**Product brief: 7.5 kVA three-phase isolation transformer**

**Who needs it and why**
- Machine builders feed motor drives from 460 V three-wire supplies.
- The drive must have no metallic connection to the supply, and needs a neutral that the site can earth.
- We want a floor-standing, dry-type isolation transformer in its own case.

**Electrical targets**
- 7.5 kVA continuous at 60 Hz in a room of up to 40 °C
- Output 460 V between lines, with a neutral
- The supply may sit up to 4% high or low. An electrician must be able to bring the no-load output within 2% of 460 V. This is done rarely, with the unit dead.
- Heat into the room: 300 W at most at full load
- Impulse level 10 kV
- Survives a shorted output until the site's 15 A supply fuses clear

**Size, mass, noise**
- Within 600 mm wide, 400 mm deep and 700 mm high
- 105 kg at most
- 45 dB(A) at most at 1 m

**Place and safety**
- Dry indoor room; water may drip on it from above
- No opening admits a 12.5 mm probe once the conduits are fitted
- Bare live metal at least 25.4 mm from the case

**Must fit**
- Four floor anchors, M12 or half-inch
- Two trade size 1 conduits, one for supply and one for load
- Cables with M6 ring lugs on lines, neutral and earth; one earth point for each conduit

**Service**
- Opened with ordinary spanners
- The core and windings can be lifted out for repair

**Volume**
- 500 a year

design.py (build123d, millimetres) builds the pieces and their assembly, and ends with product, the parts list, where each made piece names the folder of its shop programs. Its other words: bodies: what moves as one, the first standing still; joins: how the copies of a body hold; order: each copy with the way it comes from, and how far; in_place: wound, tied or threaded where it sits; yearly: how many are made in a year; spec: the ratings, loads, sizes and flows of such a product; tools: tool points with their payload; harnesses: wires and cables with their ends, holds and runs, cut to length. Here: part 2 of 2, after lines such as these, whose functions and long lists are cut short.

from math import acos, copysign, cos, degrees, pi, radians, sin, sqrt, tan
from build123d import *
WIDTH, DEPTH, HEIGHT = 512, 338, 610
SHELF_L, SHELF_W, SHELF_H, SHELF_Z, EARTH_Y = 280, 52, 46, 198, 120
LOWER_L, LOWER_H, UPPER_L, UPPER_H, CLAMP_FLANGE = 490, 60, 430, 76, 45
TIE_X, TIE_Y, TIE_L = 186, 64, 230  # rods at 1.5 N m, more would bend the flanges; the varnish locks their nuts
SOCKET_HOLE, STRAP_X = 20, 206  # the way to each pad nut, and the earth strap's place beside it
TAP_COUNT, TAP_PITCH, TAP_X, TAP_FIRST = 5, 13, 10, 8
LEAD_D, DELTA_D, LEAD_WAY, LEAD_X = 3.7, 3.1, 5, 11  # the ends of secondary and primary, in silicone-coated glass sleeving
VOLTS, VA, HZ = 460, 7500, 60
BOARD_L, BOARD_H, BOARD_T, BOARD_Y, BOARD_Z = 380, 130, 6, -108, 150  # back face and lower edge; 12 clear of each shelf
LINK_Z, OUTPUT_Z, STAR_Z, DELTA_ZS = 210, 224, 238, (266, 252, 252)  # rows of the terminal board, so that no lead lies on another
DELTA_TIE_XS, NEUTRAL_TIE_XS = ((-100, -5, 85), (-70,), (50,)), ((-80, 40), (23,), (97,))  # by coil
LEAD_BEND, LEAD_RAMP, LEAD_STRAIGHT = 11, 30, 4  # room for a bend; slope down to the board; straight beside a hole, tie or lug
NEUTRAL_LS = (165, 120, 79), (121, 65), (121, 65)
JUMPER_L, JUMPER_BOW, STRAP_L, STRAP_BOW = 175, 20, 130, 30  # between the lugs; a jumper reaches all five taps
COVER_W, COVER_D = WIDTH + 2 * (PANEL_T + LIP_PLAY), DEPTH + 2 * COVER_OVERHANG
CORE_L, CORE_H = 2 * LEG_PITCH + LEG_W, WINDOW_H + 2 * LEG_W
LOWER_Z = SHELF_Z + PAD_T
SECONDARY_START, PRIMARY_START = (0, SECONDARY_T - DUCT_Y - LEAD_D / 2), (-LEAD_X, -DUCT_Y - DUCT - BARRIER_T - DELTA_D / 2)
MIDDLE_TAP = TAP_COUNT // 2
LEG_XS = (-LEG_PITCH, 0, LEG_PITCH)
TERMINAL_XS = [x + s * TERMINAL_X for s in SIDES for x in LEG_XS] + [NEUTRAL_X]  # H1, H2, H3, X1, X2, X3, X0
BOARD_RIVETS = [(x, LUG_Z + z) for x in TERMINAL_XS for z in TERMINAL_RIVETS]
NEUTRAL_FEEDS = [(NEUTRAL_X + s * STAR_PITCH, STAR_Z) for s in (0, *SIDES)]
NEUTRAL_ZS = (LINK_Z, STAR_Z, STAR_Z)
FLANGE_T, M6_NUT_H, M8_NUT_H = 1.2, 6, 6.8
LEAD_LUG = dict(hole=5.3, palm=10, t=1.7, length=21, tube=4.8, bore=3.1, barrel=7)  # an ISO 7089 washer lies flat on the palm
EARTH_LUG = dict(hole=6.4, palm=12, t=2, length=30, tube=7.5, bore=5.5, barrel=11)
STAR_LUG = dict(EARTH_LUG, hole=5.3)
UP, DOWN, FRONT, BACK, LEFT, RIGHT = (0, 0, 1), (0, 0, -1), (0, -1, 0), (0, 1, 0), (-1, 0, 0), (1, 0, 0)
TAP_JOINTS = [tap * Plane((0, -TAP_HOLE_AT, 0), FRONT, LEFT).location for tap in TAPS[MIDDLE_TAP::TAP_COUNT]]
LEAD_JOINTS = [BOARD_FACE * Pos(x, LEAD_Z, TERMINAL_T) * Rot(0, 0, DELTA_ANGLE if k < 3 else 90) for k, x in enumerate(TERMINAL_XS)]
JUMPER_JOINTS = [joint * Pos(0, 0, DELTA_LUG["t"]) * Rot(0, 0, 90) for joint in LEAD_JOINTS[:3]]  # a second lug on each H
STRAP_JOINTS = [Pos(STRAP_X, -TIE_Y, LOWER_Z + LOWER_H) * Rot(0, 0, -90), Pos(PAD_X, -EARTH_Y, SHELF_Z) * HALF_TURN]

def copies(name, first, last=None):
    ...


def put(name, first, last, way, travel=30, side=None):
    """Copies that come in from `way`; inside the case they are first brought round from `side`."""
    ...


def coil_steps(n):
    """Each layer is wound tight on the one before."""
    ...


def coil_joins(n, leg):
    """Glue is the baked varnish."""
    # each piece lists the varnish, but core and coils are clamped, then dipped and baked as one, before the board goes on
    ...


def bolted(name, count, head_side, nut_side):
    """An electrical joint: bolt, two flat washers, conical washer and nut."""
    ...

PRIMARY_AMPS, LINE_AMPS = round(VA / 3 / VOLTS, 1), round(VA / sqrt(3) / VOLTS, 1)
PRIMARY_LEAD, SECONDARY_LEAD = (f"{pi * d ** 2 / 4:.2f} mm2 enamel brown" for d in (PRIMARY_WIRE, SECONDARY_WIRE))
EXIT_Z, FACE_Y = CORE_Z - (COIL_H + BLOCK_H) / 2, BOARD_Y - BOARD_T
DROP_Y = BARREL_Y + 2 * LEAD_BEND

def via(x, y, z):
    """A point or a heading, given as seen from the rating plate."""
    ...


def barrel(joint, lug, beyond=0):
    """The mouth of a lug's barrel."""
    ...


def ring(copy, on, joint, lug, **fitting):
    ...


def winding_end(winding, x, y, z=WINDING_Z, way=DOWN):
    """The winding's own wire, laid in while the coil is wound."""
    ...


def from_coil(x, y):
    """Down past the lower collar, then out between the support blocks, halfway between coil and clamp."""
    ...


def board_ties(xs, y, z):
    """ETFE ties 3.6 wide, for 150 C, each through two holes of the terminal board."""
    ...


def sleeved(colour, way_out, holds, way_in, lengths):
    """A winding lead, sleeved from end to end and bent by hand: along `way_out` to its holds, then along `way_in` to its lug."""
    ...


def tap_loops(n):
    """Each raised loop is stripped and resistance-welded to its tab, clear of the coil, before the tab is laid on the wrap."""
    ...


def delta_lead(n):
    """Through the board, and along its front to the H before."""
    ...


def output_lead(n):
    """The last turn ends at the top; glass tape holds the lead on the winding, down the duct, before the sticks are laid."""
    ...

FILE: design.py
def neutral_lead(n):
    """Along the back of the board, and through it above X0, where the three starts meet in the star lug."""
    k, y, flat = n - 1, SECONDARY_START[1], BOARD_Y + LEAD_D / 2
    x, z, xs, hole = LEG_XS[k], NEUTRAL_ZS[k], NEUTRAL_TIE_XS[k], NEUTRAL_FEEDS[k][0]
    ties, knee = board_ties(xs, flat, z), barrel(LEAD_JOINTS[6], STAR_LUG, LEAD_STRAIGHT)
    lift = hole if z == LINK_Z else xs[-1] + copysign(LEAD_STRAIGHT, hole - x)
    way_in = [via(lift, flat, z), via(hole, DROP_Y, STAR_Z), via(hole, -knee[1], STAR_Z), knee]
    return {"name": f"Secondary start {n}", "after": "Star lug-1", "holds": ties,
            "ends": {"coil": winding_end(f"Secondary winding-{n}", x, y),
                     "lug": ring("Star lug-1", "Terminal-7", LEAD_JOINTS[6], STAR_LUG, fitted_in_place=True)},
            "runs": [sleeved("white", [*from_coil(x, y), via(x, flat, z)], ties, way_in, NEUTRAL_LS[k])],
            "wires": [["X0", "coil.1", "lug.1", SECONDARY_LEAD, LINE_AMPS]]}


def tap_jumper(n):
    """Crimped on the bench. It bows out over the tied leads, and is left free to be moved from tap to tap."""
    return {"name": f"Tap jumper {n}", "after": f"Jumper lug-{n}",
            "ends": {"stud": ring(f"Jumper lug-{n}", f"Terminal-{n}", JUMPER_JOINTS[n - 1], LEAD_LUG),
                     "tap": ring(f"Jumper lug-{n + 3}", f"Tap tab-{TAP_COUNT * (n - 1) + MIDDLE_TAP + 1}", TAP_JOINTS[n - 1], LEAD_LUG)},
            "runs": [["stud", JUMPER_L, via(TERMINAL_XS[n - 1] - JUMPER_BOW, FACE_Y - JUMPER_BOW, DELTA_ZS[0]), "tap"]],
            "wires": [[f"H{n}", "stud.1", "tap.1", "4 mm2 black silicone 600 V", PRIMARY_AMPS]]}


def earth_strap():
    """Bridges the pads in a slack loop, which passes little hum. It goes in with the core, and is then bolted to the shelf."""
    return {"name": "Earth strap", "after": "Earth lug-1",
            "ends": {"core": ring("Earth lug-1", "Lower clamp-1", STRAP_JOINTS[0], EARTH_LUG),
                     "case": ring("Earth lug-2", "Shelf-2", STRAP_JOINTS[1], EARTH_LUG, after="Earth lug-2")},
            "runs": [["core", STRAP_L, [STRAP_X - STRAP_BOW, -EARTH_Y, LOWER_Z + LOWER_H / 2], "case"]],
            "wires": [["PE", "core.1", "case.1", "16 mm2 green-yellow flex"]]}


def fastener(name, d, pitch, start, end):
    return {"bought": name, "material": "steel", "finish": "zinc steel",
            "threads": [{"male": end < 0, "d": d, "pitch": pitch, "from": [0, 0, start], "to": [0, 0, end]}]}


def flange_bolt(d, pitch, length, plain):
    return fastener(f"hex flange bolt M{d} x {length}, class 8.8, zinc plated, DIN 6921", d, pitch, -plain, -length)


def clinched(sheet):
    """A sheet with its nuts pressed in from inside and its studs from outside."""
    # they really go in before the paint, with their threads masked
    return {"group": f"{sheet} with nuts", "steps": [{"put": [sheet]}, *[put(*nuts, 15) for nuts in CLINCH_NUTS[sheet]]]}


CLINCH_NUTS = {"Left wall-1": [("Panel nut", 1, 2, BACK), ("Panel nut", 7, 8, FRONT), ("Cover nut", 1, 2, RIGHT),
                               ("Rail stud", 1, 1, FRONT), ("Rail stud", 4, 4, BACK)],
               "Right wall-1": [("Panel nut", 3, 4, BACK), ("Panel nut", 5, 6, FRONT), ("Cover nut", 3, 4, LEFT),
                                ("Rail stud", 2, 2, FRONT), ("Rail stud", 3, 3, BACK)],
               "Floor screen-1": [("Screen nut", 1, 2, BACK), ("Screen nut", 3, 4, FRONT)]}
GREY, ARAMID, GLASS_POLYESTER = "#9fb0ba paint", "#e3d3a0 plastic", "#a5402d plastic"
CASE_SCREW = fastener("serrated hex flange bolt M6 x 10, class 8.8, zinc plated, DIN 6921", 6, 1, -2, -10)  # its teeth earth the sheet through the paint
M6_NUT = fastener("serrated flange nut M6, class 8, zinc plated, DIN 6923", 6, 1, 0, M6_NUT_H)
M8_NUT = fastener("serrated flange nut M8, class 8, zinc plated, DIN 6923", 8, 1.25, 0, 8)
MADE = [
    (("Left wall", "Right wall", "Base rail", "Floor screen", "Panel", "Cover"), "steel DC01", GREY),
    (("Vent guard",), "steel DC01", "dark grey paint"),
    (("Shelf", "Lower clamp", "Upper clamp", "Board bracket"), "mild steel S235", GREY),
    (("Rating plate",), "aluminium 5052-H32", "aluminium"),
    (("Vibration pad",), "rubber CR", "black rubber"),
    (("Core yoke", "Outer core leg", "Centre core leg"), "grain-oriented electrical steel", "steel"),
    (("Coil sleeve", "Inner collar", "Barrier", "Outer collar", "Outer wrap"), "insulation winding", ARAMID),
    (("Tap band",), "insulation winding", "#c99a45 plastic"),
    (("Secondary winding", "Primary winding"), "copper winding", "copper"),
    (("Duct stick", "Coil wedge", "Support block"), "pultruded GRP", GLASS_POLYESTER),
    (("Terminal board", "Tap board"), "GPO-3 laminate", GLASS_POLYESTER),
    (("Terminal", "Tap tab"), "copper ETP", "tin"),
]

product = {
    "name": "Dry-type three-phase isolation transformer, 7.5 kVA",
    "yearly": 500,
    "pieces": {
        **{name: {"folder": name.lower().replace(" ", "_"), "material": material, "finish": finish}
           for names, material, finish in MADE for name in names},
        **dict.fromkeys(("Panel screw", "Screen screw", "Cover screw"), CASE_SCREW),
        **dict.fromkeys(("Panel nut", "Screen nut", "Cover nut"), {"bought": "CLINCH M6"}),
        **dict.fromkeys(("Guard nut", "Rail nut", "Bracket nut", "Strap nut", "Stud nut"), M6_NUT),
        **dict.fromkeys(("Shelf nut", "Clamp nut", "Tie nut"), M8_NUT),
        "Guard screw": flange_bolt(6, 1, 12, 2),
        "Bracket bolt": flange_bolt(6, 1, 20, 2),
        "Earth stud": flange_bolt(6, 1, 25, 2),
        "Shelf bolt": flange_bolt(8, 1.25, 16, 2.5),
        "Rail stud": {"bought": "STUD M6x12"},
        "Pad bolt": {"bought": "ISO4017 M8x40"},
        "Pad stud nut": {"bought": "ISO4032 M8"},
        "Base rivet": {"bought": "RIVET 6x4", "material": "mild steel", "finish": "zinc steel"},
        "Plate rivet": {"bought": "RIVET 3x2.3", "material": "aluminium", "finish": "aluminium"},
        "Terminal rivet": {"bought": "RIVET 4x10", "material": "copper", "finish": "copper"},
        "Pad spacer": {"bought": "round spacer M8 x 12, bore 8.4, outside 12, zinc steel", "material": "steel", "finish": "zinc steel"},
        "Pad bush": {"bought": "neoprene isolating bush, bore 12, neck 18 x 4, flange 30 x 6", "material": "rubber CR", "finish": "black rubber"},
        "Pad washer": {"bought": "large or penny washer M8, 30 x 1.5, zinc steel", "material": "steel", "finish": "zinc steel"},
        "Pad nut": {"bought": "ISO7040 M8"},
        "Clamp bolt": {"bought": "ISO4017 M8x100"},
        "Clamp washer": {"bought": "ISO7089 M8"},
        "Tie rod": {"bought": f"ROD M8x{TIE_L}"},
        **dict.fromkeys(("Terminal bolt", "Strap bolt"), {"bought": "ISO4017 M6x20"}),
        **dict.fromkeys(("Terminal washer", "Strap washer", "Earth washer"), {"bought": "ISO7089 M6"}),
        **dict.fromkeys(("Terminal lock washer", "Earth lock washer"),
                        {"bought": "conical spring washer M6, NF E 25-511 Z, 6.1 x 12 x 1.2", "material": "zinc steel", "finish": "zinc steel"}),
        **dict.fromkeys(("Terminal nut", "Earth nut"), {"bought": "ISO4032 M6"}),
        "Lead stud": {"bought": "STUD M5x16"},
        "Tap bolt": {"bought": "ISO4017 M5x16"},
        **dict.fromkeys(("Lead washer", "Tap washer"), {"bought": "ISO7089 M5"}),
        **dict.fromkeys(("Lead lock washer", "Tap lock washer"),
                        {"bought": "conical spring washer M5, NF E 25-511 Z, 5.1 x 10 x 1", "material": "zinc steel", "finish": "zinc steel"}),
        **dict.fromkeys(("Lead nut", "Tap nut"), {"bought": "ISO4032 M5"}),
        **dict.fromkeys(("Lead lug", "Jumper lug"),
                        {"bought": "bare ring terminal 4 mm2, M5, palm 10 wide", "material": "copper, tinned", "finish": "tin", "grams": 1.8}),
        "Delta lug": {"bought": "bare ring terminal 2.5 mm2, M5, palm 10 wide", "material": "copper, tinned", "finish": "tin", "grams": 1.6},
        "Star lug": {"bought": "bare ring terminal 16 mm2, M5, for up to three solid wires",  # the three starts are 11.8 mm2 and 4.8 across
                     "material": "copper, tinned", "finish": "tin", "grams": 5},
        "Earth lug": {"bought": "bare ring terminal 16 mm2, M6", "material": "copper, tinned", "finish": "tin", "grams": 4.9},
    },
    "bodies": {"frame": []},
    "joins": coil_joins(1, "Outer core leg-1") + coil_joins(2, "Centre core leg-1") + coil_joins(3, "Outer core leg-2")
    + [[nut, sheet, "press"] for sheet, rows in CLINCH_NUTS.items() for *nuts, _ in rows for nut in copies(*nuts)]
    + [[stud, terminal, "press"] for stud, terminal in zip(copies("Lead stud", 1, 7), copies("Terminal", 1, 7))],
    "harnesses": [*[lead(n) for lead in (tap_loops, delta_lead, output_lead, neutral_lead, tap_jumper) for n in (1, 2, 3)], earth_strap()],
    "order": [
        *map(coil_steps, (1, 2, 3)),
        {"group": "board", "steps": [  # the rivets go in through the board, and are upset on the copper
            {"put": copies("Terminal", 1, 7)}, put("Lead stud", 1, 7, FRONT), put("Terminal board", 1, 1, FRONT),
            put("Terminal rivet", 1, len(BOARD_RIVETS), FRONT), *bolted("Terminal", 7, FRONT, BACK)]},
        {"group": "core and coils", "steps": [  # legs and lower yoke are laid up together, layer by layer
            {"put": ["Core yoke-1"]}, put("Centre core leg", 1, 1, UP, 70), put("Outer core leg", 1, 2, UP, 70),
            put("Lower clamp", 1, 1, FRONT), put("Lower clamp", 2, 2, BACK),
            put("Clamp washer", 1, 2, FRONT), put("Clamp bolt", 1, 2, FRONT, 110), put("Clamp nut", 1, 2, BACK),
            put("Support block", 1, 12, UP), *[{"put": [f"@coil {n}"], "from": UP, "travel": CORE_H} for n in (1, 2, 3)],
            put("Coil wedge", 1, 6, UP, CORE_H), {"put": ["Core yoke-2"], "in_place": "laced"}, put("Support block", 13, 24, UP),
            put("Upper clamp", 1, 1, FRONT, 50), put("Upper clamp", 2, 2, BACK, 50),
            put("Clamp washer", 3, 4, FRONT), put("Clamp bolt", 3, 4, FRONT, 110), put("Clamp nut", 3, 4, BACK),
            put("Tie rod", 1, 4, UP, TIE_L), put("Tie nut", 1, 4, UP), put("Tie nut", 5, 8, DOWN, 20),
            put("Board bracket", 1, 2, BACK, 40), put("Bracket bolt", 1, 2, DOWN), put("Bracket nut", 1, 2, UP, 15),
            {"put": ["@board"], "from": BACK, "travel": 30},  # over the ends of the nine leads, which are bent to a template first
            put("Bracket bolt", 3, 4, BACK), put("Bracket nut", 3, 4, FRONT, 12),
            # each lead is dressed, trimmed and stripped of its enamel; its lug is crimped and soldered clear of the board
            put("Delta lug", 1, 3, BACK), put("Lead lug", 1, 3, BACK), put("Star lug", 1, 1, BACK),
            put("Jumper lug", 1, 6, BACK), *[put(name, 1, 7, BACK) for name in ("Lead washer", "Lead lock washer", "Lead nut")],
            *bolted("Tap", 3, LEFT, RIGHT),
            put("Earth lug", 1, 1, UP), put("Strap washer", 1, 1, UP), put("Strap bolt", 1, 1, UP), put("Strap nut", 1, 1, DOWN, 20)]},
        *map(clinched, CLINCH_NUTS),
        {"put": ["@Left wall-1 with nuts"]}, {"put": ["@Right wall-1 with nuts"], "from": RIGHT, "travel": 90},  # in a squaring jig
        *[{"put": copies("Base rail", k), "path": [Vector(way) * 70, Vector(UP) * HEIGHT]} for k, way in ((1, BACK), (2, FRONT))],
        put("Base rivet", 1, 2, FRONT), put("Base rivet", 3, 4, BACK),
        {"put": ["@Floor screen-1 with nuts"], "from": UP, "travel": HEIGHT}, put("Screen screw", 1, 2, FRONT), put("Screen screw", 3, 4, BACK),
        put("Rail nut", 1, 2, BACK, 70, UP), put("Rail nut", 3, 4, FRONT, 70, UP),
        put("Shelf", 1, 1, RIGHT, 70, UP), put("Shelf", 2, 2, LEFT, 70, UP), put("Shelf bolt", 1, 2, LEFT), put("Shelf bolt", 3, 4, RIGHT),
        put("Shelf nut", 1, 2, RIGHT, 70, UP), put("Shelf nut", 3, 4, LEFT, 70, UP),
        put("Earth stud", 1, 1, DOWN, 30, LEFT), put("Earth stud", 2, 2, DOWN, 30, RIGHT), put("Stud nut", 1, 2, UP),
        put("Earth washer", 1, 2, UP), put("Earth washer", 3, 4, UP), put("Earth lock washer", 1, 2, UP), put("Earth nut", 1, 2, UP),
        *[put("Pad bolt", k, k, DOWN, 70, RIGHT if k % 2 else LEFT) for k in (1, 2, 3, 4)], put("Pad stud nut", 1, 4, UP, 40),
        put("Vibration pad", 1, 4, UP, 40), {"put": ["@core and coils"], "from": UP, "travel": HEIGHT},  # the bolts guide it down
        *[put(name, first, first + 1, UP, travel, side) for first, side in ((1, FRONT), (3, BACK))  # the bushes centre it while it still hangs
          for name, travel in (("Pad spacer", 31), ("Pad bush", 28), ("Pad washer", 19), ("Pad nut", 17))],
        put("Earth lug", 2, 2, UP), put("Strap washer", 2, 2, UP), put("Strap bolt", 2, 2, UP), put("Strap nut", 2, 2, DOWN, 30, LEFT),
        *[{"put": copies("Vent guard", k), "path": [Vector(way) * 15, Vector(UP) * 140]} for k, way in ((1, BACK), (2, FRONT))],
        put("Guard screw", 1, 2, LEFT), put("Guard screw", 3, 4, RIGHT),
        *[put("Guard nut", k, k, way, 60, side) for k, way, side in ((1, RIGHT, FRONT), (2, RIGHT, BACK), (3, LEFT, BACK), (4, LEFT, FRONT))],
        put("Panel", 1, 1, FRONT, 60), put("Panel screw", 1, 4, FRONT),
        {"group": "marked panel", "steps": [{"put": ["Panel-2"]}, put("Rating plate", 1, 1, BACK), put("Plate rivet", 1, 4, BACK)]},
        {"put": ["@marked panel"], "from": BACK, "travel": 60}, put("Panel screw", 5, 8, BACK),
        put("Cover", 1, 1, UP), put("Cover screw", 1, 2, LEFT), put("Cover screw", 3, 4, RIGHT),
    ],
    "spec": {
        "size": [COVER_W, COVER_D, HEIGHT],  # without the screw heads
        "grams": 91000, "volts": VOLTS, "amps": LINE_AMPS, "hz": HZ, "bil_kv": 10, "watts_lost": 250, "cooling": "AN",
        "ka": 0.4,  # with the output shorted and the windings cold; the site's 15 A fuses ahead of the unit clear it
        "ip": 21,  # a drip-proof Type 2 case, and that only once conduits fill both entries
        # what comes out is the core and coils, by both upper clamps, with cover, panels and guards off
        "swap": {"pull": UP, "grip": "Upper clamp-1", "release": "bolts", "live": False, "tools": True},
        "mates": [*[[terminal, "lug M6"] for terminal in copies("Terminal", 1, 7)], ["Earth stud-1", "stud M6"], ["Earth stud-2", "stud M6"],
                  ["Right wall-1", "conduit entry, trade size 1"], ["Left wall-1", "anchor slots"], ["Right wall-1", "anchor slots"]],
    },
}
